**Rooftop drone docking station: product brief**

**Who needs it and why**
- Firms that inspect plants, mines and building sites by drone, and now send a pilot each time.
- The dock shelters and charges one quadcopter on a flat roof, and launches it with nobody there.

**The aircraft**
- 2.09 kg at most; motor diagonal 500 mm; folding blades.
- Four feet on 110 x 60 mm; charged without contacts, through a coil in its belly.
- Lands up to 50 mm off centre, at up to 3 g.

**Size and mass**
- Dock closed, without stand: 750 x 850 x 900 mm high.
- Whole installation, dock open: 2.1 x 1.5 m of roof.
- Dock 65 kg; everything on the roof 260 kg.

**Site**
- No holes in the roof. Any added weight must be on sale near the site.
- Dock fixings: four M8 on a 400 mm square, as on customers' own frames.
- The installation carries the installer's isolator (150 x 220 x 90 mm, holes 124 x 188) and network box (220 x 230 x 90 mm, holes 190 x 196).
- Mains 100 to 240 V, 800 W at most; wired network.

**Duty**
- Opens or shuts in 6 s, in wind up to 12 m/s.
- Still opens and shuts when the mains fail, and by hand.
- Stays put in a 45 m/s gust.
- Outdoors at -25 to 45 °C; aircraft kept at 5 to 40 °C.
- IP56 when closed.
- Measures wind and rain on the spot.
- Emergency stop that no single fault defeats.

**Volume and cost**
- 4,000 a year.
- Works cost 3,000 dollars, without aircraft.

**Who makes it**
- We build outdoor equipment, with our own machining, fabrication, moulding and electronics assembly. Regular suppliers cover castings, forgings, pressings, profiles, rubber, foam, composites and finishing.

**Design reasoning**

**1. What the roof asks**

Three cases size the dock:
- Landing: 2.09 kg x 9.81 x 3 = 62 N on the pad.
- Moving a cover in 12 m/s of wind (86 Pa).
- Standing in 45 m/s (1,215 Pa).

**2. Two covers instead of one lid**

- A full-width lid, hinged at one side and opened 80 degrees, would stand about 790 mm above the feet: a wall beside a landing aircraft. Two half covers stay near 515 mm.
- Sliding halves need tracks that ice can block, and seals that rub.
- So two covers hinge low on the body's sides. They meet at a seam 33 mm off centre.
- Each has a 3.5 mm ASA shell for sun and rain, and a 3 mm PP liner. Cables and antennas lie between them.
- Both are injection moulded. At 4,000 of each a year this gives bosses and ribs in one shot, where thermoformed skins would need trimming and bonded bosses.

**3. A drive that gains force as the cover shuts**

- The heavier cover weighs an estimated 6.6 kg. Open, it asks 6.6 x 9.81 x 0.29 m = 19 N m. Wind adds 86 x 1.2 x 0.33 m² x 0.32 m = 11, and speeding up 1: about 31 N m.
- Shut, the sponge seals ask an estimated 48 N m.
- A gear motor on the hinge would need the larger torque throughout, and a brake.
- Instead a Tr16x3 screw drives a push rod. A 1.25 N m motor at 29% efficiency gives 2π x 1.25 x 0.29 / 0.003 = 760 N.
- The rod's lever is 52 mm open and 134 mm shut, so the hinge gets 39 and 102 N m.
- The screw's 3.8 degree lead locks itself.
- At 680 rpm the 143 mm stroke takes 4.2 s, or 4.4 s with starting and stopping.
- Two 6001 bearings take the thrust. The drive swings on 8 mm trunnions between 3 mm steel cheeks.
- The rod pulls a folded steel arm. This is bolted to the extruded hinge beam below and to a boxed cross bar above, which leads the pull to the shell's corners.
- If the hinge beam's 20 mm knuckle took all 760 N alone, it would see 107 MPa; 6063-T6 yields near 170.

**4. Catching the aircraft without motors**

- Driven centring bars would add motors and sensors. The cost aim rules them out, so the pad's shape does the work.
- A V trough with 49 degree flanks centres the aircraft sideways. Across its floor run two grooves for the feet, a ridge between them and ramps outside.
- The ridge's flanks rise 30 in 49 mm. At 50 mm off, a foot's centre still lands 5 mm short of its peak.
- The pad is one PC-ABS moulding. A post under the trough props it on the hatch below.
- Soft TPU ramps on the liners fold the blades in as the covers shut.

**5. A metal body with wet and dry rooms**

- The body is 2.5 mm 5052 sheet, laser-cut, folded and riveted. A plastic tub would hold heat in: supply, radio and converter lose 52 W, and 0.6 m² of floor and sides at 8 W/m²K sheds this with 11 K of rise. Shut covers hide the sides; the floor alone would take 21 K, so the true rise has to be worked out.
- Bulkheads part the sealed electrical bay from the drives' tunnel and the condenser's bay, which may get wet and drain.
- Sun on the roof brings about 0.39 m² x 1,000 x 0.4 = 155 W, and charging losses add to it. For 200 W, a Peltier cooler at half a watt per watt draws 400 W. With 300 W of charging, 57 W of electronics and 24 W of fans, that is 813 W from the mains at 96%. A 250 W compressor fits, at 657 W.
- Heating from -25 to 5 °C asks about 1.5 m² x 3 W/m²K x 30 K = 135 W; the heater gives 200 W.

**6. Staying put without holes**

- Taking no shelter between them, equipment board and dock catch 1,215 x 1.2 x (0.455 + 0.37 m²) = 1,200 N.
- Without ballast, 96 kg would need a friction coefficient of 1.3. Eight common 17 kg concrete blocks bring the whole to 232 kg and the need to 0.53.
- The blocks lie in trays beside the stand, mostly under the open covers, so they cost little roof.
- The stand is welded 6063 box tube. Its top end rails have 4 mm walls, because each board post brings 663 / 2 x 0.321 m = 106 N m into one.

**7. Weather mast on a cover**

Wind cups and rain gauge stand on the wider cover's roof, in free air when shut. A pole of its own would need another base and cable.

**8. Power, stop and cables**

- Mains pass a breaker and surge arrester to a 48 V supply. The controller never heats and cools together, nor moves covers while charging, so it draws about 15 A at most.
- A 12 V lead-acid battery, chosen for cost, moves the covers when the mains fail. On 12 V the drives would keep a quarter of their speed and take about 18 s, so a converter on the power board steps the battery up to 48 V. Two 100 W motors then draw up to 200 / 0.9 / 10 V = 22 A and the boards 4 A, within the battery's 30 A fuse.
- The stop button has two contacts. One cuts the drives' feed by a transistor and a relay; the other shuts the motors' gate drivers. Either stops both motors.
- Each cover has one harness, plugged in at the body's side and hanging in a free loop past the hinge. Drive leads bow toward the motor, so that closing slackens them. Refrigerant runs in brazed copper, and the drip tray drains by a hose.

**Making**
- Laser and brake: chassis, feet, arms, cheeks, trays. Holes that must line up are reamed after bending.
- Extruded and sawn: hinge beams and blocks, cross bars, gutter.
- Moulded: covers, pad, panels, mast. Walls have draft; some side holes are drilled in jigs.
- Turned or milled: push rods, couplings, pins, bearing blocks.
- Die-cut: flat seals.
- Bought: motors, screws, bearings, compressor, coils, fans, supply, step-up converter, battery, sockets, cameras, rain gauge.

**Assembly and service**
1. Screw the supply, the feet and both bench-built drives to the floor, in that order.
2. Add battery, compressor, condenser and bulkheads with boards.
3. Rivet on side panels and deck; fit end frames and panels, then the pad.
4. Hang hinge beams, pin the rods, and screw on the finished covers.
5. On site: mats, stand, ballast, dock, mast, antenna.

Breaker and keys sit behind a door. The condenser's fans come out at the vent end, and the drives through the deck's hatch, once the pad is off and the cabin's leads are out of the way. A 4 mm key in the motor's end winds a cover by hand.

**Check against the brief**
- Closed size: met, 640 x 745 x 770 of 750 x 850 x 900 mm.
- Roof area: met by stand and open dock, 1.88 x 1.29 of 2.1 x 1.5 m; missed by the ropes that must hold them in a gust, which run beyond. The buyer must be asked for that room.
- Mass: met by estimate, 55 of 65 kg for the dock and 232 of 260 kg in all.
- M8 square (400 mm), installer's boxes (holes 124 x 188 and 190 x 196 mm), wired network (RJ45 socket), local ballast (common blocks), no roof holes (stand on mats): met.
- 6 s: met on paper, 4.4 s on the mains and, through the step-up converter, on the battery; to be tested with the battery at -25 °C. 12 m/s: met on paper, 39 N m against 31.
- Mains failure: provided; to be tested. Hand release: missed. An open cover can be wound only once pad and hatch are off. A shut one can be started through a hole in the far side panel, but not wound fully open, as its motor's end meanwhile swings up by 154 x sin 15.4° = 41 mm, away from the hole. A flexible shaft, which grips the rotor only while it is pushed in, must bring each motor's key socket out to the vent end, as the covers hide the side panels; its bend while the motor swings and its way past compressor and condenser have to be worked out.
- 45 m/s: missed until ropes hold it, and then to be tested. Sliding needs 0.53 of friction with the covers shut; tipping, uplift and the wind on open covers, blocks and stand are not counted. Steel ropes from the stand to fixed parts of the building must hold it too, sized with all these counted; each site then needs such parts.
- Landing 50 mm off: to be tested. On a rough pad (friction 0.45) the aircraft may stop short of its grooves, so the covers wait until the coil senses it seated. If it does stop short, the ramps need a slicker facing. The pad's stress with all 62 N on one foot has to be worked out.
- Charging: to be tested across a 35 mm gap from coil to belly.
- 800 W: not shown. 15 A x 48 V / 0.96 = 750 W, but at 100 V the supply loses more, and under 90% it breaks the limit. To be tested there; the controller must cap charging to suit.
- Cabin temperature, electronics at -25 and 45 °C outside, and IP56: to be tested.
- Wind and rain: met while shut; missed while open, as the cover tips both sensors over. Both must move to a pole on the stand, clear of the aircraft's approach, which costs a bracket and a cable; its place, its height and the cable's way into the dock have to be worked out.
- Stop: two channels on paper; faults to be tested. A shorted transistor is not noticed at once, though the other channel still stops the motors; the power board must check it before each move. Both contacts hang on one coupling: if it comes off, neither opens, so they must be self-monitoring.
- Cost and volume: not costed, nor is capacity for 4,000 a year worked out; both must be before release. The passive pad, lead-acid battery, folded chassis and one drive design for both sides serve it.

Other weak spots:
- The driver backs off at 30 N m over the last 30 degrees of closing. That is 150 N at 200 mm from the hinge, but more nearer to it. Pressure-sensitive strips on the covers' edges there must stop and reverse the drive; their hold on an edge made of shell and liner, and the way of their leads, have to be worked out, and the force left has to be measured.
- The blades fold safely only if the aircraft turns its rotors slowly meanwhile, which the buyer has yet to confirm.
- The battery charges only up to 40 °C, so under full load it pauses above about 19 to 29 °C outside. Whether enough charge is left for a mains failure has to be worked out.
- The compressor is brazed in under a riveted deck, which must be screwed down instead.
- The motor's short peak is twice its rated torque. The hinge beam's knuckle alone would then see 214 MPa and yield, so the drivers must keep the motor below 170 / 107 = 1.6 times its rated torque. How far the cover shares the bending is to be tested.

I have yet to draw the shafts, ropes, pole, strips, deck screws and new stop contacts into the model below. Without all of them I won't release it.

design.py (build123d, millimetres) builds the pieces and their assembly, and ends with product, the parts list, where each made piece names the folder of its shop programs. Its other words: bodies: what moves as one, the first standing still; joins: how the copies of a body hold; joints: a tree, each at 0 in the pose drawn; flexible: thin and springy; stops: copies that meet at the end of a range; loops: pins that close a linkage; couples: gears, screws, belts and cables; cables: drawn only; order: each copy with the way it comes from, and how far; show: about six seconds of the product at work; set: formed after fitting; prop: only held or worked on; bends: pressed aside as the other moves; carries: the load of its use; yearly: how many are made in a year; spec: the ratings, loads, sizes and flows of such a product; drives: what moves each axis; tools: tool points with their payload. Part 1 of 6:

FILE: design.py
"""Rooftop drone dock with both covers open, on its ballasted stand.

Pieces of the dock are modelled in the dock's own frame (origin under the middle of its feet, vent end at -y), covers shut.
Whatever exists on both sides or ends is modelled at -x or -y, and its twin is the same piece turned half round z.
"""

import math
from functools import cache

from build123d import *


# ---------------------------------------------------------------- stand
MAT_X, MAT_Y, MAT_T, MAT_FRONT, TREAD = 914, 1219, 6, -655, 60
STAND_X, STAND_FRONT, STAND_BACK = 508, -635, 585
RAIL_W, TOP_RAIL_H, LOW_RAIL_H, TUBE_WALL, TUBE_R = 75, 25, 35, 2, 2.5
END_RAIL_WALL = 4  # of the top end rails, on whose face the board's posts stand
POST_W, POST_H = 50, 118
STAND_TOP = MAT_T + LOW_RAIL_H + POST_H + TOP_RAIL_H
STAND_MID, STAND_LENGTH = (STAND_FRONT + STAND_BACK) / 2, STAND_BACK - STAND_FRONT
LOW_HOLES, LOW_HOLE_D = (152, 203, 305), 16
CROSS_RAIL_Y, BOLT_SQUARE = (-400, 0, 400), 400
BOARD_POST, BOARD_POST_X, BOARD_POST_H = 40, 190, 380
SLEEVE_D, SLEEVE_BORE = 16, 10  # welded into the tubes, so that bolts don't crush them
BOARD_W, BOARD_LOW, BOARD_TOP, BOARD_T, BOARD_X = 812, 225, 785, 3, -26
BOARD_Y = STAND_BACK - 3 - BOARD_POST - BOARD_T
BOARD_BOLT_Z, BOARD_STUD_AT = (280, 520), (270, 677)
ISOLATOR_AT, ISOLATOR_BOX, ISOLATOR_PITCH = (-322, 645), (150, 220, 90), (124, 188)
NETWORK_AT, NETWORK_BOX, NETWORK_PITCH = (-22, 610), (220, 230, 90), (190, 196)
BLOCK_L, BLOCK_H, BLOCK_X, BLOCK_COUNT, BLOCK_PITCH = 397, 194, 514, 4, 196
TRAY_OUT, TRAY_LIP, TRAY_BOLT_Y = 917, 25, 460
EDGE_BREAK = 0.3  # on cut edges that a hand meets

# ---------------------------------------------------------------- chassis
SHEET, BEND_R, LIP = 2.5, 3, 24
BEND = SHEET + BEND_R
BODY_X, BODY_Y, FOOT_H, DECK_Z = 275, 284, 58, 338
SIDE_X, SIDE_Y, SIDE_TOP = BODY_X - SHEET, BODY_Y - SHEET, 360
PAN_X, FLOOR_Z, DECK_UNDER = SIDE_X - SHEET, FOOT_H + SHEET, DECK_Z - SHEET
HOLE_OFF = 14  # from a bend's outer face to a row of holes
END_RETURN, END_SCREW_X, END_SCREW_Z = 19, 259, (122, 209, 296)
END_WINDOW = ((215, 116), (215, 256), (165, 306))
SIDE_RIVET_Y = (-180, -60, 60, 180)
BULKHEAD_Y, BULKHEAD_RIVET_X = 90, range(-200, 201, 100)
HATCH, HATCH_OPENING, HATCH_PITCH = (500, 108), (452, 92), (476, 60)  # the drives come out through the deck
FOOT_T, FOOT_IN, FOOT_DEPTH, FOOT_TOP, FOOT_SCREW_X = 3, 137, 125, 34, (165, 240)
FOOT_HOLE_AT, FOOT_HOLE = (-156, 24), (18, 12)
POCKET_X, POCKET_WALL, POCKET_DRAFT = 229.5, 3, 2
POCKET = ((12, 100), (12, 321), (-82, 321), (-82, 243), (-134, 243), (-134, 100))
POCKET_RIVETS = ((23, 115), (23, 306), (-93, 306), (-145, 115))
SLOT_LOW, SLOT_TOP, SLOT_W, SLOT_LIP, SLOT_SEAL_T = 118, 232, 50, 43, 1.5
HARNESS_Y, HARNESS_Z, SENSOR_LEAD_Z = -114, 190, 92
HARNESS_HOLE_Y, HARNESS_HOLE_Z, HARNESS_SAG = -68, 175, 44  # the liner's hole lies aside from the plug, so that the loop stays wide when the cover shuts
BULKHEAD_SEAL_T, BULKHEAD_SEAL_W, BULKHEAD_SQUEEZE = 4, 10, 0.9
RELEASE_Z, RELEASE_D = 72, 7  # a 4 mm key goes in here, under the shut cover, to the motor of the other one

# ---------------------------------------------------------------- end panels
PANEL = ((246, 89), (246, 288), (197, 337))
PANEL_SCREWS = ((224, 108), (224, 271), (181, 315), (96, 315))
SILL_SCREW_X = (-112, 0, 112)  # along the cabinet panel's lower edge
VENT_T, MESH_SEAT, MESH_T, MESH_R, MESH_HOLE, MESH_PITCH = 4, 2.5, 0.8, 8, 5, 7
NARROW_MESH = ((-235, 100), (-115, 100), (-115, 326), (-186, 326), (-235, 277))
WIDE_MESH = ((-74, 100), (235, 100), (235, 277), (186, 326), (-74, 326))
CABINET_T, CABINET_FILLET, DOOR_FILLET, GROOVE_FILLET = 3.5, 1.5, 1.25, 0.4
CABINET_FACE = BODY_Y + CABINET_T
PORT_BAY, PORT_DEPTH, PORT_DRAFT, PORT_X, PORT_Y = (-204, -34, 125, 208), 60, 2, (-180, -125, -70), -258
PORT_HOLE, PLUG_L, PLUG_Z = 20.5, 45, 34
CABINET_BEAD = ((18, 98), (238, 98), (238, 284), (194, 328), (72, 328), (72, 300), (18, 300))
STOP_AT = (-165, 272)
DONGLE_AT, DONGLE_COVER, DONGLE_PITCH, DONGLE_WELL = (-88, 278), (92, 50), (78, 36), (56, 26, 22)
DOOR, DOOR_HOOD, DOOR_DEPTH, HOOD_DEPTH, DOOR_SCREWS = (34, 224, 153, 254), 118, 9, 24, ((200, 143), (200, 262))
DOOR_AXIS, DOOR_MID, DOOR_SWING, DOOR_TURNS, LEAF_T = (28, 6.3), (DOOR[2] + DOOR[3]) / 2, 137, 16, 2.5
INSERT_HOLE, DISC_GROMMET_D = 5, 9
SEAL_T, SEAL_GROOVE = 2, 1.4  # foam, squeezed 30%
PANEL_SEAL_T, PANEL_GROOVE, SEAL_EYE = 3, 2, (4, 7.6)  # squeezed 33%, with an eye round each screw
BREAKER_AT, BREAKER, BREAKER_NOSE, RAIL_PITCH, RAIL_POST = (156, 203), (70, 82, 74), 45, 92, 60
RAIL_H, BREAKER_STEPS, EARTH_BLOCK, EARTH_BLOCK_X = 7.5, (44, 64), (5.2, 48, 36), -38  # shoulder and nose over the rail, to DIN 43880
STOP_PLINTH, STOP_HOLE = 0.8, 22.3  # for a 22 mm control of IEC 60947-5-1
KEYS_AT, KEYS_BOARD, KEYS_PITCH, KEYS_BOSS = (72, 203), (44, 84), 72, 7
KEY_TRAVEL, KEY_STEM_Z, KEY_SKIRT_Z = 0.5, 5.25, 0.7  # 0.25 of play and the switch's 0.25; the skirt leaves 0.2 more for tolerance
KEY_HOLES, KEY_LAMPS = ((9, 20), (9, 0), (9, -20)), ((-12, 18), (-12, 6), (-12, -6), (-12, -18))
DISC_Y, DISC_R, DISC_Z, DISC_WALL, DISC_TOP, DISC_SCREW_R = -371, 72, 333, 3, 360, 66
DISC_EARS, DISC_EAR, DISC_LEAD_Z, DISC_RIM_R, DISC_RIM_T = ((-58, 322), (58, 322), (0, 256)), 15, 290, 60, 1.5
NECK_X, NECK_LOW, NECK_DRAIN = 24, 266, (12, -302)

# ---------------------------------------------------------------- pad
PAD_WALL, SKIRT_X, SKIRT_Y, LEDGE_Z = 3.5, 283, 287, 370
PAD_X, PAD_Y, PAD_TOP, PAD_DRAFT, PAD_FILLET = 262, 274, 422, 2, PAD_WALL / 2
CREST_X, CREST_Z, CREST_R = 105, 441, 150
TROUGH_Y, HUMP_Y, HUMP_Z, HUMP_R = 48, 150, 487, 12
NOSE_W, NOSE_TOP = 66, 409
WELL_X, WELL_Y = 228, 238
CRADLE_X, FEET_PITCH, GROOVE_W, GROOVE_DRAIN_Y = 20, (110, 60), 12, -43  # a groove across the trough for each pair of the aircraft's feet
RIDGE_H, FRONT_RAMP, REAR_RAMP, RAMP_R = 30, ((49, 14), (62, 25)), ((49, 29), (62, 46)), 5  # run and rise from a groove; the front one stays under the gimbal
SUPPLY_SLOTS, RETURN_SLOTS, VENT_W, VENT_Y = range(-26, 107, 12), range(-178, -57, 12), 5, (-122, -78)  # air slots in the near flank, over the drip tray
PAD_POST_X, PAD_POST_Z, PAD_STUB = -54, DECK_Z + SHEET + 0.4, (-54, 60, DECK_Z + 0.4)
STUB_TRIM, STUB_DRILL = 1, 8  # the gate is drilled back, clear of the deck
RIB_TIP, GASKET_T = DECK_Z + 2.6, 4
STRIP_X, STRIP_H, STRIP_T, STRIP_DROP = 228, 7.5, 7, 11
RIM_SEAL_L, RIM_SEAL_Z = 520, 364.8
END_SEAL_T, END_SEAL_WIPE, END_SEAL_Y = 3.5, 1.2, 250

# ---------------------------------------------------------------- covers
COVER_X, COVER_Y, COVER_LOW, COVER_R, COVER_DRAFT = 320, 302, 84, 18, 0.01
CREST_AT, ROOF_Z, ROOF_SLOPE, ROOF_CROWN, CROWN_Y = -36, 624, 0.093, 12, 285
CORNER_AT, CORNER_WAY = (-303.5, 281), (-0.737, 0.676)
SHELL_WALL, LINER_INSET, LINER_WALL = 3.5, 7, 3
LINER_FLANGE_T, LINER_PLAY = 2.5, 0.2  # the liner's flange, and its play in the shell
UNDER_CREST_R = 50  # inside the shell
CUT_X, CUT_Z, CUT_CORNER = 243, 342, (190, 285)
SHUT_OFF = 3  # the lean of the level edges, where the halves of the mould shut on each other
SEAM_X, SEAM_Z, SEAM_GAP, SEAM_SEAL_T, SLANT_SEAL, APEX_Z, APEX_HALF = 33, 471, 3, 4.5, (9.4, 65, 4), 415, 39
LINER_LOW, BEAM_SEAT, ARM_SEAT, SHELF_X = 104, -301, -295, -275
LINER_STEPS = ((BEAM_SEAT, 145), (ARM_SEAT, 151), (ARM_SEAT, 384), (SHELF_X, 404), (SHELF_X, 451), (-225, 482))
STUB_Z, STUB_D = 368, 5.5  # what is left of the sprue behind the liner
LAMP_Z, LAMP_W, LAMP_H, LAMP_DEEP, LAMP_WALL = 450, 20, 56, 7, 2
LAMP_BOARD = (LAMP_H - 2, LAMP_W - 1)
BUMPER_W, BUMPER_T, BUMPER_BEVEL, BUMPER_RISE = 56, 4, 9, 5
LONG_BUMPER, SHORT_BUMPER = (-50, 481, 126, 4, 16), (0, 576, 42, 2, 10)  # screw line, height, length, screws, rake toward the tip
GUTTER_L, GUTTER_RIVET_X, GUTTER_RIVET_Y = 552, -54, (-220, 0, 220)
MAST_AT, GAUGE_AT, PLINTH_Z, GAUGE_Z, PLINTH_WALL, ROOF_HOLE_X, GLUE_GAP = (-236, -47), (-200, -170), 622, 630, 2.5, -246, 0.05
MAST_FLANGE, MAST_SCREW_R, MAST_R, MAST_H, MAST_WALL, MAST_RIB_TURN = 42, 34, 22, 94, 2.5, 20
CAP_H, CUP_Z, CUP_R, CUP_L, CUP_ARM, HUB_R, HUB_BORE, HUB_FOOT = 15, 128, 20, 26, 44, 5.5, 3.4, -18.8
HOOD_T, HOOD_GAP, HOOD_RIM, HUB_SPIGOT = 2, 2, 3.5, 2.8
CAP_FILLET, MAST_CHAMFER = 1, 0.6
O_RING_R, O_RING_D, O_RING_GROOVE, CONNECTOR_D = 28.25, 1.5, (2.1, 1.15), 16  # under the mast
GAUGE_R, GAUGE_SCREW_R = 70, 63
WIND_BOARD_Z, WIND_BOARD_R, MAST_WINDOW_Z = 84, 18, 55
PIVOT_X, PIVOT_Z, OPEN_ANGLE = -296, 88, 80
BEAM_L, BEAM_TOP, KNUCKLE_R, HINGE_L, HINGE_BOLT_Z, HINGE_FOOT = 400, 142, 10, 37.6, 108, 6
BEAM_BORE, HINGE_SEAT = 8.5, 14
BEAM_SCREW_Y, BEAM_SCREW_Z = (-180, -90, 30, 180), 125
ARM_W, ARM_LOW, ARM_TOP, ARM_H, ARM_BOLT_Z, ARM_SCREW_Z = 40, 108, 317, 22, (117, 133), (256, 304)
CROSS_BAR, BAR_BOX, BAR_SCREW_Y = (500, 70, 8), (32, 17.5, 2.5), 238
LINER_SCREW_Y, LINER_SCREW_Z = 205, 374
CAMERA_AT = (0, 428)
ANTENNA_Y, ANTENNA_Z = (-190, -130, 130, 190), 535
COVER_BOARD, COVER_BOARD_Z, COVER_BOARD_BOSS, COVER_BOARD_PITCH = (100, 56), 530, 9, 90

# ---------------------------------------------------------------- cover drive, along z from its trunnions
DRIVE_X, DRIVE_Y, DRIVE_Z = 20, -35, 140
PIN_X, PIN_Z, PIN_D, PIN_GROOVE = -266, 219, 10, 8
CASE, CASE_R, CASE_BACK, CASE_FRONT, TIE, PLATE_T = 50, 5, -28, 36, 19, 4
SEAT_D, SEAT_BACK, SEAT_FRONT, CLIP_D, CLIP_W, THROAT_D = 28, 14, 30, 29.4, 1.3, 23
TUBE_D, TUBE_BORE, TUBE_FROM, TUBE_TO = 40, 33, 33, 230
BUSH_SEAT, BUSH_SEAT_L, BUSH_FLANGE = 34, 25, 2
GUIDE_PLATE_Z = TUBE_TO + BUSH_FLANGE
ROD_D, ROD_L, ROD_NOSE, ROD_BORE, ROD_BORE_L, ROD_THREAD = 29.92, 237, 16, 18, 172, (24, 1.5, 18)
SCREW_D, SCREW_LEAD, SCREW_TAIL, SCREW_END, JOURNAL_D = 16, 3, -8, 226, 12
COUPLING_D, COUPLING_BACK, SET_SCREW_Z, MOTOR_SHAFT_D = 18, -26, -18, 8
MOTOR_FACE, MOTOR_D, MOTOR_L, MOTOR_PILOT, MOTOR_PCD = CASE_BACK - PLATE_T, 42, 122, 25, 35
SWITCH_Z, SWITCH_L, RING_MAGNET, WIPER_D, KEY_HOLE = 45, 24, (27, 32, 4), 38, 6
CHEEK_T, CHEEK_IN, CHEEK_L, CHEEK_PITCH, CHEEK_SEAT = 3, 26.2, 260, 230, 10

# ---------------------------------------------------------------- climate and electrics
CONDENSER_AT, CONDENSER, CONDENSER_PITCH, SHROUD_PITCH = (75, -210), (290, 44, 240), 100, (278, 170)
FAN, FAN_T, FAN_PITCH, FAN_X, FAN_Z, GUARD_T = 120, 38, 105, (-65, 65), 190, 1.6
COMPRESSOR_AT, COMPRESSOR_FEET, MOUNT_H = (-165, -185), 56, 15
EVAPORATOR_AT, EVAPORATOR, EVAPORATOR_PITCH = (40, -195), (150, 40, 64), 126
DRIP_TRAY = ((138, -225), (138, -34), (-58, -34), (-58, -66), (-192, -66), (-192, -134), (-58, -134), (-58, -225))  # under evaporator, air slots and the grooves' drains
DRIP_LIFT, DRIP_WALL, DRIP_SEAT, DRIP_RIM, DRIP_FEET = 3, 2, 10, 12, ((-175, -115), (-30, -100), (115, -100))
DRAIN_AT, DRAIN_OUT = (100, -150), (238, -150)
DUCT_X, DUCT_Y, DUCT_TOP, DUCT_WALL, DUCT_LIP_Z = 82.5, (-181, -68), 458, 6, 391.5
CABIN_PROBE_AT, CABIN_PROBE, COIL_PROBE = (-92, -165), (16, 30, 8), (20, 6, 4)
SMALL_FAN, SMALL_FAN_T, SMALL_FAN_PITCH, SMALL_FAN_X, SMALL_FAN_Z = 60, 25, 50, (-34, 34), 383
HEATER, HEATER_PITCH, HEATER_EAR = (110, 46, 14), 134, 2
BATTERY_AT, BATTERY, BATTERY_PLAY, STRAP_W, BATTERY_PAD_T = (135, 168), (151, 98, 95), 0.6, 30, 3
STRAP_Z = BATTERY[2] + 2
SUPPLY_AT, SUPPLY, SUPPLY_PITCH = (-135, 190), (240, 115, 41), (200, 90)
PCB_T, STANDOFF_H, PCB_MARGIN = 1.6, 8, 5
POWER_BOARD, CONTROL_BOARD, DRIVER_BOARD, CHARGER_BOARD = (150, 100), (140, 100), (110, 76), (110, 76)
STEP_UP, STEP_UP_AT = (61, 58, 13), (8, 0)  # on the power board, between its rows of plugs
POWER_AT, CONTROL_AT, DRIVER_AT, CHARGER_AT = (-130, 255), (55, 255), ((-175, 157), (-55, 157)), (40, 195)
RADIO_AT, RADIO, RADIO_PITCH = (178, 265), (60, 80, 20), 68
FLOOD_AT, BUZZER_AT, BREATHER_AT, DECK_ANTENNA_AT = (20, 250), (10, 205), (90, 245), (-150, 200)
COIL = (130, 84, 9)
GROMMET_D, DRAIN_GROMMET_D, PIPE_GROMMET_D, CAPILLARY_OFF = 25, 14, 18, 5.5
LUG_T, LUG_R, LUG_H = 0.8, 12, 8
FRONT_GROMMETS, REAR_GROMMETS, DECK_GROMMETS = ((-130, 270),), ((-35, 225), (-35, 280)), ((-40, 150),)

# Where the plugs stand on each board.
POWER_PLUGS = {"supply": (48, -39), "mast drive": (22, -40), "plain drive": (-2, -40), "stop": (-26, -42), "battery": (-52, -40), "link": (-50, 8), "compressor": (55, 40), "charger": (38, 40),
               "heater": (20, 40), "cabin fan 1": (4, 42), "cabin fan 2": (-8, 42), "condenser fan 1": (-20, 42), "condenser fan 2": (-32, 42), "mast enable": (33, -42), "plain enable": (10, -42)}
CONTROL_PLUGS = {"link": (52, 3), "mast drive": (48, -42), "plain drive": (26, -42), "flood": (8, -42), "keys": (-20, -42), "plain cover": (-48, -20), "radio": (-48, 20),
                 "mast cover": (30, 42), "charger": (-4, 42), "probes": (11, 42), "buzzer": (-28, 14)}
DRIVER_PLUGS = {"supply": (-8, 30), "motor": (26, 30), "Hall": (18, -32), "link": (-34, 32), "ends": (-14, -32), "angle": (-34, -32), "enable": (36, -32)}
CHARGER_PLUGS = {"supply": (-8, 30), "link": (-34, -32), "coil": (34, -29)}
COVER_PLUGS = {"harness": (-12, -21), "radio": (24, 13), "lamp 1": (-38, -21), "lamp 2": (38, -21), "camera": (16, -21), "wind": (-14, 21), "gauge": (-36, 21), "heater out": (10, 21),
               "heater back": (24, 21), "antenna 1": (15, 0), "antenna 2": (15, 8), "antenna 3": (33, 8), "antenna 4": (33, 0)}
KEYS_PLUG, LAMP_PLUG, WIND_PLUG, ANTENNA_SWITCH = (-3, -10), -20, 10, (24, 4)


# ================================================================ places
def at(origin, normal=(0, 0, 1), x_dir=None):
    """A place whose z points along normal: for a fastener, from the work out to its head."""
    return Location(Plane(origin=origin, x_dir=x_dir, z_dir=normal))


def both(places):
    """These places on the -x side or the -y end, and their twins."""
    return [side * place for side in SIDES for place in places]


def mirrored(half):
    """An outline from its right half."""
    return [*half, *[(-x, z) for x, z in reversed(half)]]


def grid(centre, pitch):
    return [(centre[0] + i * pitch[0] / 2, centre[1] + j * pitch[1] / 2) for i in (-1, 1) for j in (-1, 1)]


def ring(centre, radius, count, start=0):
    turns = [math.radians(start + 360 * k / count) for k in range(count)]
    return [(centre[0] + radius * math.cos(a), centre[1] + radius * math.sin(a)) for a in turns]


def board_holes(size):
    return grid((0, 0), (size[0] - 2 * PCB_MARGIN, size[1] - 2 * PCB_MARGIN))


def roof_z(x, y=0):
    """The height of a shut cover's roof. It rises toward the crest, and its arch grows from nothing at the hinge's side."""
    arch = ROOF_CROWN * min(1, (x + COVER_X) / (CREST_AT + COVER_X)) * (1 - (y / CROWN_Y) ** 2)
    return ROOF_Z + (x - CREST_AT) * (ROOF_SLOPE if x < CREST_AT else COVER_DRAFT) + arch


def bumper_screws(bumper):
    _, _, length, count, _ = bumper
    return [(k / (count - 1) - 0.5) * (length - 2 * BUMPER_BEVEL - 10) for k in range(count)]


UP, DOWN, LEFT, RIGHT, FRONT, BACK = (0, 0, 1), (0, 0, -1), (-1, 0, 0), (1, 0, 0), (0, -1, 0), (0, 1, 0)
ABOVE, BELOW = (Align.CENTER, Align.CENTER, Align.MIN), (Align.CENTER, Align.CENTER, Align.MAX)
SIDES = [Location(), Rot(0, 0, 180)]
FLIP = Rot(180, 0, 0)
DOCK = Pos(0, 0, STAND_TOP)
DOCK_SIDES = [DOCK * side for side in SIDES]
CABINET = DOCK_SIDES[1]
SWING = Pos(PIVOT_X, 0, PIVOT_Z) * Rot(0, -OPEN_ANGLE, 0) * Pos(-PIVOT_X, 0, -PIVOT_Z)
COVERS = [side * SWING for side in DOCK_SIDES]
MAST_COVER, PLAIN_COVER = COVERS
MAST = MAST_COVER * Pos(*MAST_AT, PLINTH_Z)

TRUNNION = Vector(DRIVE_X, DRIVE_Y, DRIVE_Z)
OPEN_PIN = (SWING * Pos(PIN_X, DRIVE_Y, PIN_Z)).position
SHUT_REACH, OPEN_REACH = (Vector(PIN_X, DRIVE_Y, PIN_Z) - TRUNNION).length, (OPEN_PIN - TRUNNION).length
STROKE = OPEN_REACH - SHUT_REACH
DRIVE = Location(Plane(TRUNNION, Vector(BACK).cross(OPEN_PIN - TRUNNION), OPEN_PIN - TRUNNION))
DRIVES = [side * DRIVE for side in DOCK_SIDES]
RODS = [drive * Pos(0, 0, OPEN_REACH - ROD_L) for drive in DRIVES]

# stand
BOARD_BOLTS = [at((x, BOARD_Y, z), FRONT) for x in (-BOARD_POST_X, BOARD_POST_X) for z in BOARD_BOLT_Z]
BOARD_STUD = at((BOARD_STUD_AT[0], BOARD_Y, BOARD_STUD_AT[1]), FRONT)
BOX_SCREWS = [at((x, BOARD_Y, z), FRONT) for x, z in grid(ISOLATOR_AT, ISOLATOR_PITCH) + grid(NETWORK_AT, NETWORK_PITCH)]
TRAY_BOLTS = [at((-STAND_X - SHEET, y, MAT_T + LOW_RAIL_H / 2), LEFT) for y in (-TRAY_BOLT_Y, TRAY_BOLT_Y)]
DOCK_BOLTS = [at((x, y, FOOT_T)) for x, y in grid((0, 0), (BOLT_SQUARE, BOLT_SQUARE))]

# chassis
FOOT_SCREWS = [at((side * x, -BODY_Y + 22, FLOOR_Z)) for side in (-1, 1) for x in FOOT_SCREW_X]
SIDE_RIVETS = [at((-SIDE_X, y, z), LEFT) for y in SIDE_RIVET_Y for z in (FOOT_H + HOLE_OFF, DECK_UNDER + HOLE_OFF)]
FLOOR_RIVETS = [at((x, -BULKHEAD_Y - SHEET + HOLE_OFF, FOOT_H), DOWN) for x in BULKHEAD_RIVET_X]
DECK_RIVETS = [at((x, -BULKHEAD_Y - SHEET + HOLE_OFF, DECK_Z)) for x in BULKHEAD_RIVET_X]
POCKET_FIXINGS = [at((-SIDE_X, y, z), LEFT) for y, z in POCKET_RIVETS]
END_SCREWS = [at((x, -BODY_Y, z), FRONT) for x in (-END_SCREW_X, END_SCREW_X) for z in END_SCREW_Z]
PANEL_FIXINGS = [at((x, -BODY_Y, z), FRONT) for x, z in mirrored(PANEL_SCREWS)]
SILL_FIXINGS = [at((x, -BODY_Y, PANEL_SCREWS[0][1]), FRONT) for x in SILL_SCREW_X]
HINGE_Y = BEAM_L / 2 + 1.2 + HINGE_L / 2
HINGE_BOLTS = [at((-SIDE_X, side * HINGE_Y + y, HINGE_BOLT_Z), LEFT) for side in (-1, 1) for y in (-9, 9)]
SENSOR_Y = BEAM_L / 2 + 57
SENSOR_SCREW = at((-SIDE_X, SENSOR_Y, HINGE_BOLT_Z), LEFT)
CHEEKS = [at((DRIVE_X, DRIVE_Y, FLOOR_Z)) * side for side in SIDES]
CHEEK_SCREWS = [cheek * at((x, HOLE_OFF + 3 - CHEEK_IN - CHEEK_T, -SHEET), DOWN) for cheek in CHEEKS for x in (-CHEEK_PITCH / 2, CHEEK_PITCH / 2)]
PAD_SCREWS = [at((x, y, DECK_Z)) for x, y in grid((0, 0), (2 * WELL_X, 2 * WELL_Y))]
HATCH_SCREWS = [at((x, y, DECK_Z)) for x, y in grid((0, 0), HATCH_PITCH)]
EARTH_STUD, PANEL_STUD = at((-240, 114, FOOT_H), DOWN), at((-SIDE_X, 170, 300), RIGHT, DOWN)
RELEASE = at((-SIDE_X, -DRIVE_Y, RELEASE_Z), LEFT)

# end panels
CABINET_PLANE = Plane.XZ.offset(CABINET_FACE)
PORT_ROOF = Plane((0, -CABINET_FACE, PORT_BAY[3]), RIGHT, (0, -math.tan(math.radians(PORT_DRAFT)), -1))
PORTS = [PORT_ROOF * Pos(x, -CABINET_FACE - PORT_Y) for x in PORT_X]
SOCKET_CAP_TURNS = 7  # until the spare socket's cap is off its thread
DONGLE_SCREWS = [CABINET_PLANE * Pos(x, z) for x, z in grid(DONGLE_AT, DONGLE_PITCH)]
DOOR_FIXINGS = [CABINET_PLANE * Pos(x, z) for x, z in DOOR_SCREWS]
DOOR_HINGE = CABINET_PLANE * Pos(DOOR_AXIS[0], DOOR_MID)
DOOR_HINGE_SCREWS = [DOOR_HINGE * Pos(0, y) for y in (-42, 42)]
DOOR_RIVETS = [Pos(DOOR[0] + 9, DOOR_MID + y, DOOR_DEPTH + LEAF_T) for y in (-16, 16)]
RAIL_SCREWS = [CABINET_PLANE * Pos(BREAKER_AT[0] + x, BREAKER_AT[1]) for x in (-RAIL_PITCH / 2, RAIL_PITCH / 2)]
KEYS = CABINET_PLANE * Pos(*KEYS_AT, -CABINET_T - KEYS_BOSS - PCB_T)
KEYS_SCREWS = [KEYS * Pos(0, y) * FLIP for y in (-KEYS_PITCH / 2, KEYS_PITCH / 2)]
DISC_FIXINGS = [CABINET_PLANE * Pos(x, z) for x, z in DISC_EARS]
RADOME_SCREWS = [at((x, y, DISC_Z)) for x, y in ring((0, DISC_Y), DISC_SCREW_R, 6)]

# pad
PAD_FRONT = Plane((0, -PAD_Y, LEDGE_Z), RIGHT, (0, -1, math.tan(math.radians(PAD_DRAFT))))
STRIP = PAD_FRONT * Pos(0, PAD_TOP - STRIP_DROP - LEDGE_Z)
STRIP_SCREWS = [STRIP * Pos(x, 0) for x in (-STRIP_X, STRIP_X)]
GROOVES = [CRADLE_X + side * FEET_PITCH[0] / 2 for side in (-1, 1)]
WELLS = [Pos(p.position.X, p.position.Y) for p in PAD_SCREWS]

# covers
LAMPS = [at((CORNER_AT[0], side * CORNER_AT[1], LAMP_Z), (CORNER_WAY[0], side * CORNER_WAY[1], 0), UP) for side in (-1, 1)]
BEAM_SCREWS = [at((ARM_SEAT, y, BEAM_SCREW_Z), RIGHT) for y in BEAM_SCREW_Y]
ARM_BOLTS = [at((ARM_SEAT + SHEET, DRIVE_Y, z), RIGHT) for z in ARM_BOLT_Z]
ARM_SCREWS = [at((ARM_SEAT + SHEET, DRIVE_Y, z), RIGHT) for z in ARM_SCREW_Z]
BAR = at((ARM_SEAT - LINER_WALL, 0, sum(ARM_SCREW_Z) / 2), FRONT, RIGHT)
BAR_SCREWS = [at((ARM_SEAT, y, z), RIGHT) for y in (-BAR_SCREW_Y, BAR_SCREW_Y) for z in ARM_SCREW_Z]
LINER_FIXINGS = [at((ARM_SEAT, y, LINER_SCREW_Z), RIGHT) for y in (-LINER_SCREW_Y, LINER_SCREW_Y)]
LINER_STUB = at((BEAM_SEAT - LINER_WALL, 0, STUB_Z), LEFT)
LINER_ENDS = [Plane((0, side * (COVER_Y - LINER_INSET - LINER_WALL), 0), (1, side * COVER_DRAFT, 0), (COVER_DRAFT, -side, 0)) for side in (-1, 1)]
LONG_BUMPERS, SHORT_BUMPERS = ([Pos(0, 0, bumper[1]) * (end * Pos(bumper[0], 0)) for end in LINER_ENDS] for bumper in (LONG_BUMPER, SHORT_BUMPER))
LONG_BUMPER_SCREWS = [place * Pos(0, y, BUMPER_T) for place in LONG_BUMPERS for y in bumper_screws(LONG_BUMPER)]
SHORT_BUMPER_SCREWS = [place * Pos(0, y, BUMPER_T) for place in SHORT_BUMPERS for y in bumper_screws(SHORT_BUMPER)]
SLANT_SEALS = [at((-SEAM_GAP - SEAM_X / 2, side * (COVER_Y - 5.5), (APEX_Z + SEAM_Z) / 2), (SEAM_Z - APEX_Z, 0, SEAM_X), BACK) for side in (-1, 1)]
CAMERA = at((SHELF_X, *CAMERA_AT), RIGHT, BACK)
CAMERA_SCREWS = [CAMERA * Pos(x, 0, 3) for x in (-36, 36)]
ROOF = Plane((CREST_AT, 0, ROOF_Z - COVER_R), (1, 0, ROOF_SLOPE), (-ROOF_SLOPE, 0, 1)).offset(COVER_R)
GUTTER = ROOF.offset(-LINER_INSET - LINER_WALL).location * Pos(GUTTER_RIVET_X - CREST_AT, 0) * Rot(90, 0, 0)
GUTTER_RIVETS = [GUTTER * at((0, -2, y), FRONT) for y in GUTTER_RIVET_Y]
ROOF_HOLES = [at((ROOF_HOLE_X, y, roof_z(ROOF_HOLE_X, y))) for y in (MAST_AT[1], GAUGE_AT[1])]
ANTENNAS = [at((SHELL_WALL - COVER_X, y, ANTENNA_Z), RIGHT, UP) for y in ANTENNA_Y]
COVER_HUB = at((SHELL_WALL - COVER_X + COVER_BOARD_BOSS, 0, COVER_BOARD_Z), RIGHT, BACK)
COVER_HUB_POSTS = [COVER_HUB * Pos(x, 0) for x in (-COVER_BOARD_PITCH / 2, COVER_BOARD_PITCH / 2)]
MAST_SCREWS = [at((x, y, 0)) for x, y in ring((0, 0), MAST_SCREW_R, 4, 45)]
GAUGE_SCREWS = [at((x, y, GAUGE_Z)) for x, y in ring(GAUGE_AT, GAUGE_SCREW_R, 6, 30)]
MAST_CONNECTOR, GAUGE_WAY = at((ROOF_HOLE_X, MAST_AT[1], PLINTH_Z)), at((ROOF_HOLE_X, GAUGE_AT[1], GAUGE_Z))
MAST_WINDOW = at((-MAST_R, 0, MAST_WINDOW_Z), LEFT, UP)

# hinges
HINGE_AXIS = at((PIVOT_X, 0, PIVOT_Z), FRONT, RIGHT)
BEAM_ENDS = [at((0, 0, side * BEAM_L / 2), (0, 0, side)) for side in (-1, 1)]
HINGE_BLOCKS = [HINGE_AXIS * Pos(0, 0, side * HINGE_Y) for side in (1, -1)]
HINGE_BLOCK_HOLES = [HINGE_BLOCKS[0].inverse() * bolt * Pos(0, 0, HINGE_FOOT) for bolt in HINGE_BOLTS[:2]]

# drive
TIES = grid((0, 0), (2 * TIE, 2 * TIE))
MOTOR_SCREWS = ring((0, 0), MOTOR_PCD / 2, 4)
KEY_WAY = at((CASE / 2, 0, SET_SCREW_Z), RIGHT)
TRUNNION_FACES = [at((0, side * CASE / 2, 0), (0, side, 0)) for side in (-1, 1)]

# climate and electrics
CONDENSER_SCREWS = [at((CONDENSER_AT[0] + x, CONDENSER_AT[1] + y, FOOT_H), DOWN) for x, y in grid((0, 0), (CONDENSER_PITCH, 0))[::2]]
SHROUD = at((CONDENSER_AT[0], CONDENSER_AT[1] - CONDENSER[1] / 2, FAN_Z), FRONT, RIGHT)
SHROUD_SCREWS = [SHROUD * Pos(x, y, SHEET) for x, y in grid((0, 0), SHROUD_PITCH)]
FAN_NUTS = [SHROUD * Pos(x, y) * FLIP for fan in FAN_X for x, y in grid((fan, 0), (FAN_PITCH, FAN_PITCH))]
MOUNTS = [at((x, y, FLOOR_Z)) for x, y in ring(COMPRESSOR_AT, COMPRESSOR_FEET, 3, 30)]
EVAPORATOR_SCREWS = [at((EVAPORATOR_AT[0] + x, EVAPORATOR_AT[1], DECK_UNDER), DOWN) for x in (-EVAPORATOR_PITCH / 2, EVAPORATOR_PITCH / 2)]
SMALL_FANS = [at((EVAPORATOR_AT[0] + x, EVAPORATOR_AT[1] - EVAPORATOR[1] / 2, SMALL_FAN_Z), FRONT, RIGHT) for x in SMALL_FAN_X]
SMALL_FAN_SCREWS = [fan * Pos(x, x, SMALL_FAN_T) for fan in SMALL_FANS for x in (-SMALL_FAN_PITCH / 2, SMALL_FAN_PITCH / 2)]
HEATER_PLACE = at((EVAPORATOR_AT[0], EVAPORATOR_AT[1] + EVAPORATOR[1] / 2, SMALL_FAN_Z - 3), BACK, RIGHT)
HEATER_SCREWS = [HEATER_PLACE * Pos(x, 0, HEATER_EAR) for x in (-HEATER_PITCH / 2, HEATER_PITCH / 2)]
DUCT_MOUTH = Plane((0, -TROUGH_Y, LEDGE_Z), z_dir=(0, LEDGE_Z - HUMP_Z, TROUGH_Y - HUMP_Y)).offset(PAD_WALL)
DRIP_FLOOR = DECK_Z + DRIP_LIFT + DRIP_WALL
DUCT_FRONT = Plane((0, DUCT_Y[0] - 2, DRIP_FLOOR), z_dir=(0, 1, -math.tan(math.radians(SHUT_OFF))))
COIL_PROBE_PLACE = at((EVAPORATOR_AT[0] - EVAPORATOR[0] / 2, EVAPORATOR_AT[1] - 13, 390), LEFT, UP)
SUPPLY_SCREWS = [at((x, y, FOOT_H), DOWN) for x, y in grid(SUPPLY_AT, SUPPLY_PITCH)]
STRAP_SCREWS = [at((BATTERY_AT[0] + side * (BATTERY[0] / 2 + 16), BATTERY_AT[1], FLOOR_Z)) for side in (-1, 1)]
BUZZER, BREATHER, DRAIN_WAY = at((*BUZZER_AT, FOOT_H), DOWN), at((*BREATHER_AT, FOOT_H), DOWN), at((*DRAIN_OUT, FLOOR_Z))
RACK_Y = BULKHEAD_Y + STANDOFF_H
POWER, CONTROL, *DRIVERS = [at((x, RACK_Y, z), BACK, LEFT) for x, z in (POWER_AT, CONTROL_AT, *DRIVER_AT)]
CHARGER = at((*CHARGER_AT, DECK_UNDER + STANDOFF_H))
RACK_POSTS = [place * Pos(x, y) for place, size in ((POWER, POWER_BOARD), (CONTROL, CONTROL_BOARD), *[(d, DRIVER_BOARD) for d in DRIVERS]) for x, y in board_holes(size)]
CHARGER_POSTS = [CHARGER * Pos(x, y) for x, y in board_holes(CHARGER_BOARD)]
RADIO_SCREWS = [at((RADIO_AT[0], BULKHEAD_Y, RADIO_AT[1] + z), FRONT) for z in (-RADIO_PITCH / 2, RADIO_PITCH / 2)]
FRONT_WAYS = [at((x, -BULKHEAD_Y, z), BACK) for x, z in FRONT_GROMMETS]
REAR_WAYS = [at((x, BULKHEAD_Y, z), FRONT) for x, z in REAR_GROMMETS]
DECK_WAYS = [at((x, y, DECK_Z)) for x, y in DECK_GROMMETS]
POCKET_WAY = at((-POCKET_X, HARNESS_Y, HARNESS_Z), LEFT, BACK)

# Refrigerant pipes: corner points of their centre lines.
PIPE_R, DISCHARGE_D, SUCTION_D, PIPE_WALL, PIPE_SOCKET = 20, 6, 8, 0.8, 8
COMPRESSOR_Z, COMPRESSOR_H = FLOOR_Z + MOUNT_H, 140
PORT_Z = COMPRESSOR_Z + COMPRESSOR_H + 12
ACCUMULATOR_AT = (COMPRESSOR_AT[0] + 56, COMPRESSOR_AT[1] - 24)
CONDENSER_PORT = (CONDENSER_AT[0] - CONDENSER[0] / 2 - 10, CONDENSER_AT[1] - 14, 250)
EVAPORATOR_PORT = (EVAPORATOR_AT[0] - EVAPORATOR[0] / 2 - 9, EVAPORATOR_AT[1], 366)
LOOP_X, LOOP_Y, LOOP_Z = -225, -245, (120, 300)  # the discharge pipe hangs in a loop, which lets the compressor rock on its mounts
DISCHARGE = [(*COMPRESSOR_AT, PORT_Z - PIPE_SOCKET), (*COMPRESSOR_AT, LOOP_Z[1]), *[(LOOP_X, COMPRESSOR_AT[1], z) for z in reversed(LOOP_Z)], *[(LOOP_X, LOOP_Y, z) for z in LOOP_Z],
             (*CONDENSER_PORT[:2], LOOP_Z[1]), (*CONDENSER_PORT[:2], CONDENSER_PORT[2] - PIPE_SOCKET)]
SUCTION = [(*ACCUMULATOR_AT, PORT_Z - PIPE_SOCKET), (*ACCUMULATOR_AT, 402), (*EVAPORATOR_PORT[:2], 402), (*EVAPORATOR_PORT[:2], EVAPORATOR_PORT[2] - PIPE_SOCKET)]


# ================================================================ features that many pieces share
def drill(places, d, reach=7):
    """Holes through the sheet or wall at each place."""
    with Locations(*places):
        Cylinder(d / 2, 2 * reach, mode=Mode.SUBTRACT)


def bore(places, d, depth):
    """Blind holes from each place into the work."""
    with Locations(*places):
        Cylinder(d / 2, depth, align=BELOW, mode=Mode.SUBTRACT)


def cored(places, d, depth):
    """Moulded holes from each place into the work, d across at half their depth, with draft."""
    taper = depth / 2 * math.tan(math.radians(0.55))
    with Locations(*places):
        Cone(d / 2 - taper, d / 2 + taper, depth, align=BELOW, mode=Mode.SUBTRACT)


def outline(points, radius=0):
    with BuildSketch() as shape:
        Polygon(*points, align=None)
        if radius:
            fillet(shape.vertices(), radius)
    return shape.sketch


def span(x0, x1, y0, y1, radius=0):
    return outline([(x0, y0), (x1, y0), (x1, y1), (x0, y1)], radius)


def band(shape, outer, inner):
    """The ring between two offsets of an outline."""
    with BuildSketch() as strip:
        add(offset(shape, outer, mode=Mode.PRIVATE))
        add(offset(shape, inner, mode=Mode.PRIVATE), mode=Mode.SUBTRACT)
    return strip.sketch


def turned(points):
    """A solid of revolution about z from its half section (radius, z)."""
    with BuildPart() as part:
        with BuildSketch(Plane.XZ):
            Polygon(*points, align=None)
        revolve(axis=Axis.Z)
    return part.part


def flange(middle, out, up, length, height=0, t=SHEET):
    """A right-angled bend and its leg. middle: where the outer faces would meet; out: the way the sheet runs into the bend."""
    outer = BEND_R + t
    with BuildPart() as bend:
        with BuildSketch(Plane(middle, out, Vector(out).cross(Vector(up)))):
            with Locations((-outer, outer)):
                Circle(outer)
                Circle(BEND_R, mode=Mode.SUBTRACT)
            add(span(-outer, 0, 0, outer), mode=Mode.INTERSECT)
            if height:
                add(span(-t, 0, outer, height))
        extrude(amount=length / 2, both=True)
    return bend.part


def faceted(planes, radius, inset):
    """A convex body with rounded edges. planes: (point, outward normal) of its faces; inset: how far under them its skin lies."""
    with BuildPart() as body:
        Box(2000, 2000, 2000)
        for point, normal in planes:
            split(bisect_by=Plane(point, z_dir=normal).offset(-radius), keep=Keep.BOTTOM)
        offset(amount=radius - inset, kind=Kind.ARC)
    return body.part


def boss(d, height, draft=1):
    """A moulded boss, d across at its tip on z = 0, that reaches down to its wall."""
    return turned([(0, 0), (d / 2, 0), (d / 2 + height * math.tan(math.radians(draft)), -height), (0, -height)])


def edges_in(shape, plane):
    """The edges of a shape that lie in a plane."""
    return shape.edges().filter_by(lambda e: all(abs(plane.to_local_coords(e @ u).Z) < 1e-3 for u in (0, 0.5, 1)))


def sharp_edges(shape, hollow):
    """The edges at which two faces meet in a sharp hollow, or else in a sharp ridge."""
    faces = {}
    for face in shape.faces():
        for edge in face.edges():
            faces.setdefault(edge, []).append(face)

    def wanted(edge):
        if len(faces.get(edge, ())) != 2 or edge.length < 1e-3:
            return False
        a, b = (face.normal_at(edge @ 0.5) for face in faces[edge])
        return a.get_angle(b) > 20 and (faces[edge][0].distance_to(edge @ 0.5 + (b - a * a.dot(b)).normalized() * 0.05) < 0.02) == hollow

    return shape.edges().filter_by(wanted)


def inside_corners(shape):
    return sharp_edges(shape, hollow=True)


def place_all(part, places, mode=Mode.ADD):
    with Locations(*places):
        add(part, mode=mode)

# ================================================================ covers
def cover_walls():
    """The faces of a shut cover below its roof, as (point, outward normal)."""
    planes = [((-COVER_X, 0, 0), LEFT), ((150, 0, 0), RIGHT), ((0, 0, 20), DOWN), ((-305, 0, 598), (-0.75, 0, 0.66))]
    for side in (-1, 1):
        for slope in (ROOF_SLOPE, COVER_DRAFT):
            eave = Vector(-7 * slope - 8 * COVER_DRAFT, 8 * side, 7).normalized()
            planes.append((Vector(CREST_AT, side * (COVER_Y - COVER_R - 7), ROOF_Z - COVER_R) + eave * COVER_R, eave))
        planes.append(((0, side * COVER_Y, 0), (-COVER_DRAFT, side, 0)))
        planes.append(((CORNER_AT[0], side * CORNER_AT[1], 0), (CORNER_WAY[0], side * CORNER_WAY[1], 0)))
        planes.append(((-230, side * 300, 588), (-1, side * 0.92, 1.08)))
    return planes


@cache
def under_roof(inset):
    with BuildPart() as room:
        for x in (-COVER_X - 30, CREST_AT, 160):
            edge, middle = roof_z(x, COVER_X) - inset, roof_z(x) - inset
            with BuildSketch(Plane.YZ.offset(x)):
                with BuildLine():
                    Bezier((-COVER_X, edge), (0, 2 * middle - edge), (COVER_X, edge))
                    Polyline((COVER_X, edge), (COVER_X, 0), (-COVER_X, 0), (-COVER_X, edge))
                make_face()
        loft(ruled=True)
        if inset > 0:
            fillet(edges_in(room, Plane.YZ.offset(CREST_AT)).sort_by(Axis.Z)[-1], UNDER_CREST_R)
    return room.part


@cache
def cover_form(inset):
    """The skin of a shut cover, or a surface that lies inset under it."""
    with BuildPart() as form:
        add(faceted([*cover_walls(), ((0, 0, 670), UP)], COVER_R, inset))
        add(under_roof(inset), mode=Mode.INTERSECT)
    return form.part


@cache
def cover_outline(wide, low, inset=0):
    """What a cover keeps of the skin, seen along y, or what lies inset from its edges. Its level edges rise toward the seam, as draft."""
    apex = [(-SEAM_GAP, APEX_Z), (-SEAM_X - SEAM_GAP, SEAM_Z), (-SEAM_X - SEAM_GAP, 700)]
    seam = [(SEAM_X, SEAM_Z), (SEAM_X, 700)] if wide else apex
    lean, tip = math.tan(math.radians(SHUT_OFF)), APEX_HALF + (0 if wide else SEAM_GAP)
    sill = [(-x, low + lean * (COVER_X - x)) for x in (400, CUT_X)]
    lintel = [(-x, CUT_Z + lean * (CUT_CORNER[0] - x)) for x in (CUT_CORNER[0], tip)]
    with BuildSketch(Plane.XZ) as keep:
        Polygon(*sill, (-CUT_X, CUT_CORNER[1]), *lintel, *seam, (-400, 700), align=None)
        fillet(keep.vertices().filter_by(lambda v: -300 < v.X < -100), 10)
        if inset:
            offset(amount=-inset)
    return extrude(keep.sketch, amount=400, both=True, mode=Mode.PRIVATE)


def lamp_window():
    with BuildPart() as window:
        with BuildSketch(Plane.XY.offset(-SHELL_WALL - 1)):
            RectangleRounded(LAMP_H, LAMP_W, 4)
        extrude(amount=SHELL_WALL + 2, taper=-1)
    return window.part


@cache
def shell_moulding(wide):
    inner = -COVER_X + SHELL_WALL
    feet = [Pos(BEAM_SEAT - ARM_SEAT, 0, 0) * place for place in BEAM_SCREWS] + [Pos(-CROSS_BAR[2], 0, 0) * place for place in BAR_SCREWS] + LINER_FIXINGS
    tips = [place * Pos(0, 0, -LINER_WALL) for place in feet]
    with BuildPart() as shell:
        add(cover_form(0))
        add(cover_form(SHELL_WALL), mode=Mode.SUBTRACT)
        add(cover_outline(wide, COVER_LOW), mode=Mode.INTERSECT)
        fillet(inside_corners(shell), SHELL_WALL / 2)
        with BuildSketch(Plane.YZ.offset(inner - 1)):  # ribs between the bosses
            with Locations((0, BEAM_SCREW_Z), (0, LINER_SCREW_Z)):
                Rectangle(460, 2.2)
        extrude(amount=8, taper=1)
        for tip in tips:
            place_all(boss(10, tip.position.X - inner + 1), [tip])
            cored([tip], 3.8, max(12, tip.position.X - inner))
        place_all(boss(6.4, COVER_BOARD_BOSS + 1), COVER_HUB_POSTS)
        cored(COVER_HUB_POSTS, 2.3, COVER_BOARD_BOSS)
        with BuildSketch(Plane.YZ.offset(-COVER_X)):  # recesses for the rating plate and over the hinges
            with Locations((0, 340)):
                RectangleRounded(60, 55, 3)
            with Locations((-HINGE_Y, 109), (HINGE_Y, 109)):
                RectangleRounded(58, 42, 3)
        extrude(amount=0.6, mode=Mode.SUBTRACT)
        place_all(lamp_window(), LAMPS, Mode.SUBTRACT)
    return shell.part


def make_mast_shell():
    with BuildPart() as shell:
        add(shell_moulding(True))
        drill(ROOF_HOLES, 12)
    return shell.part


def make_plain_shell():
    return shell_moulding(False)


@cache
def liner_form(wall):
    """The liner's cabin face (wall = 0), or a surface that far behind it. Its steps leave room for lamps, antennas and cables, and its ceiling is flat."""
    ceilings = [Vector(-slope, 0, 1).normalized() for slope in (ROOF_SLOPE, COVER_DRAFT)]
    planes = cover_walls() + [(Vector(CREST_AT, 0, ROOF_Z - COVER_R) + normal * COVER_R, normal) for normal in ceilings]
    with BuildPart() as form:
        with BuildSketch(Plane.XZ):
            Polygon((BEAM_SEAT, 0), *LINER_STEPS, (LINER_STEPS[-1][0], 700), (200, 700), (200, 0), align=None)
            if wall:
                offset(amount=wall, kind=Kind.ARC)
        extrude(amount=400, both=True)
        add(faceted(planes, COVER_R, LINER_INSET + LINER_WALL - wall), mode=Mode.INTERSECT)
    return form.part


def liner_flange(wide):
    """Reaches out to the shell along the edges that face the rain when the cover is open, and backs the seam's seals. The edge at the hinge stays open, as the drain."""
    with BuildPart() as rim:
        add(cover_outline(wide, LINER_LOW))
        add(cover_outline(wide, COVER_LOW, LINER_FLANGE_T), mode=Mode.SUBTRACT)
        add(cover_form(SHELL_WALL + LINER_PLAY), mode=Mode.INTERSECT)
    return rim.part


@cache
def liner_moulding(wide):
    with BuildPart() as liner:
        add(liner_form(LINER_WALL))
        add(liner_flange(wide))
        add(liner_form(0), mode=Mode.SUBTRACT)
        for screw in SHORT_BUMPER_SCREWS if wide else LONG_BUMPER_SCREWS:  # the wall is doubled behind each, from there to the rim
            with BuildSketch(Plane(screw).offset(-BUMPER_T - 2)):
                Polygon((-3, -2.9), (60, -3.6), (60, 3.6), (-3, 2.9), align=None)
            extrude(amount=-3.6)
            with BuildSketch(Plane(screw).offset(-BUMPER_T - 2.4)):  # cored out past the screw, under the bumper
                Polygon((3, -1.2), (60, -1.9), (60, 1.9), (3, 1.2), align=None)
            extrude(amount=3, mode=Mode.SUBTRACT)
        add(cover_outline(wide, LINER_LOW), mode=Mode.INTERSECT)
        place_all(boss(STUB_D, ARM_SEAT - BEAM_SEAT + 1), [LINER_STUB])
        drill(BEAM_SCREWS + ARM_SCREWS + BAR_SCREWS + LINER_FIXINGS, 5.5, 12)
        drill([at((ARM_SEAT, HARNESS_HOLE_Y, HARNESS_HOLE_Z), RIGHT)], 20)
        if not wide:
            place_all(boss(6.4, 5), [screw * Pos(0, 0, -10.5) * FLIP for screw in CAMERA_SCREWS])
            cored(CAMERA_SCREWS, 2.3, 11)
            drill([CAMERA], 10)
    return liner.part


def make_mast_liner():
    with BuildPart() as liner:
        add(liner_moulding(True))
        drill(SHORT_BUMPER_SCREWS, 2.3, 11)
    return liner.part


def make_plain_liner():
    with BuildPart() as liner:
        add(liner_moulding(False))
        drill(LONG_BUMPER_SCREWS, 2.3, 11)
        drill(GUTTER_RIVETS, RIVET_HOLE)
    return liner.part


def blade_bumper(bumper):
    """A soft ramp that reaches past the seam and folds the propeller blades in as the covers shut. Its bevelled, raked sides ride over a blade, and pass the other cover's bumper."""
    _, _, length, _, rake = bumper
    with BuildPart() as ramp:
        for x, low, half in ((-8, 0, length / 2), (10, 0, length / 2), (BUMPER_W - 8, BUMPER_RISE, length / 2 - rake)):
            with BuildSketch(Plane.YZ.offset(x)):
                Polygon(*mirrored([(half, low), (half - 0.05, low + 1), (half - BUMPER_BEVEL, low + BUMPER_T)]), align=None)
        loft(ruled=True)
        with BuildSketch():
            add(span(-8, BUMPER_W - 8, -length, length))
        extrude(amount=12, taper=2, mode=Mode.INTERSECT)
        drill([Pos(0, y) for y in bumper_screws(bumper)], 3.4)
    return ramp.part


def make_long_bumper():
    return blade_bumper(LONG_BUMPER)


def make_short_bumper():
    return blade_bumper(SHORT_BUMPER)


def make_seam_seal():
    with BuildPart() as seal:
        with BuildSketch():
            for inset, low, mode in ((0.6, SEAM_Z + 2, Mode.ADD), (8.6, SEAM_Z, Mode.SUBTRACT)):
                y, corner, z = COVER_Y - 0.4 - inset, CROWN_Y - 0.4 * inset, ROOF_Z - inset
                with BuildLine():
                    Polyline((-corner, z), (-y, z + 1.14 * (corner - y)), (-y, low), (y, low), (y, z + 1.14 * (corner - y)), (corner, z))
                    ThreePointArc((corner, z), (0, z + ROOF_CROWN), (-corner, z))
                make_face(mode=mode)
        extrude(amount=SEAM_SEAL_T)
    return seal.part


def make_slant_seal():
    return block(SLANT_SEAL, 0.5)


GUTTER_SECTION = [(-8, 0), (12, 0), (12, -19), (42, -22), (42, -19), (44, -19), (44, -24.2), (10, -20.8), (10, -2), (-8, -2)]


def make_seam_gutter():
    """Reaches under the roof's seam, and leads what passes the seal beyond the pad's decks to its ledge."""
    with BuildPart() as gutter:
        extrude(outline(GUTTER_SECTION), amount=GUTTER_L / 2, both=True)
        drill([GUTTER.inverse() * p for p in GUTTER_RIVETS], RIVET_HOLE, 3)
    return gutter.part


def make_lamp_lens():
    with BuildPart() as lens:
        with BuildSketch():
            RectangleRounded(LAMP_H, LAMP_W, 4)
        extrude(amount=-LAMP_DEEP, taper=1)
        with BuildSketch(Plane.XY.offset(-LAMP_DEEP)):
            RectangleRounded(LAMP_H - 2 * LAMP_WALL, LAMP_W - 2 * LAMP_WALL, 2.5)
        extrude(amount=LAMP_DEEP - LAMP_WALL, taper=1, mode=Mode.SUBTRACT)
        fillet(inside_corners(lens), LAMP_WALL / 2)
    return lens.part


# ================================================================ weather mast
MAST_PLINTH, GAUGE_PLINTH = (MAST_AT, PLINTH_Z, MAST_FLANGE + 1), (GAUGE_AT, GAUGE_Z, GAUGE_R + 1)


def plinth_form(centre, top, radius, wall=0):  # each plinth is a moulding of its own, bonded to the roof
    with BuildPart() as form:
        with Locations((*centre, top - 36)):
            Cone(radius + 14 - 1.07 * wall, radius - 0.68 * wall, 36 - wall, align=ABOVE)
    return form.part


def make_mast_plinth():
    inserts = [Pos(*MAST_AT, PLINTH_Z) * place for place in MAST_SCREWS]
    with BuildPart() as plinth:
        add(plinth_form(*MAST_PLINTH))
        add(plinth_form(*MAST_PLINTH, PLINTH_WALL), mode=Mode.SUBTRACT)
        fillet(inside_corners(plinth), PLINTH_WALL / 2)
        place_all(turned([(0, -1), (5, -1), (4.7, -21), (0, -21)]), inserts)
        add(under_roof(-GLUE_GAP), mode=Mode.SUBTRACT)
        cored(inserts, INSERT_HOLE - 0.12, 22)
        drill([MAST_CONNECTOR], CONNECTOR_D + 0.3, 3)
    return plinth.part


def make_gauge_plinth():
    with BuildPart() as plinth:
        add(plinth_form(*GAUGE_PLINTH))
        add(plinth_form(*GAUGE_PLINTH, PLINTH_WALL), mode=Mode.SUBTRACT)
        fillet(inside_corners(plinth), PLINTH_WALL / 2)
        place_all(turned([(0, -1), (3.3, -1), (3.2, -8), (0, -8)]), GAUGE_SCREWS)
        add(under_roof(-GLUE_GAP), mode=Mode.SUBTRACT)
        cored(GAUGE_SCREWS, 2.3, 6.5)
        drill([GAUGE_WAY], 16, 3)
    return plinth.part
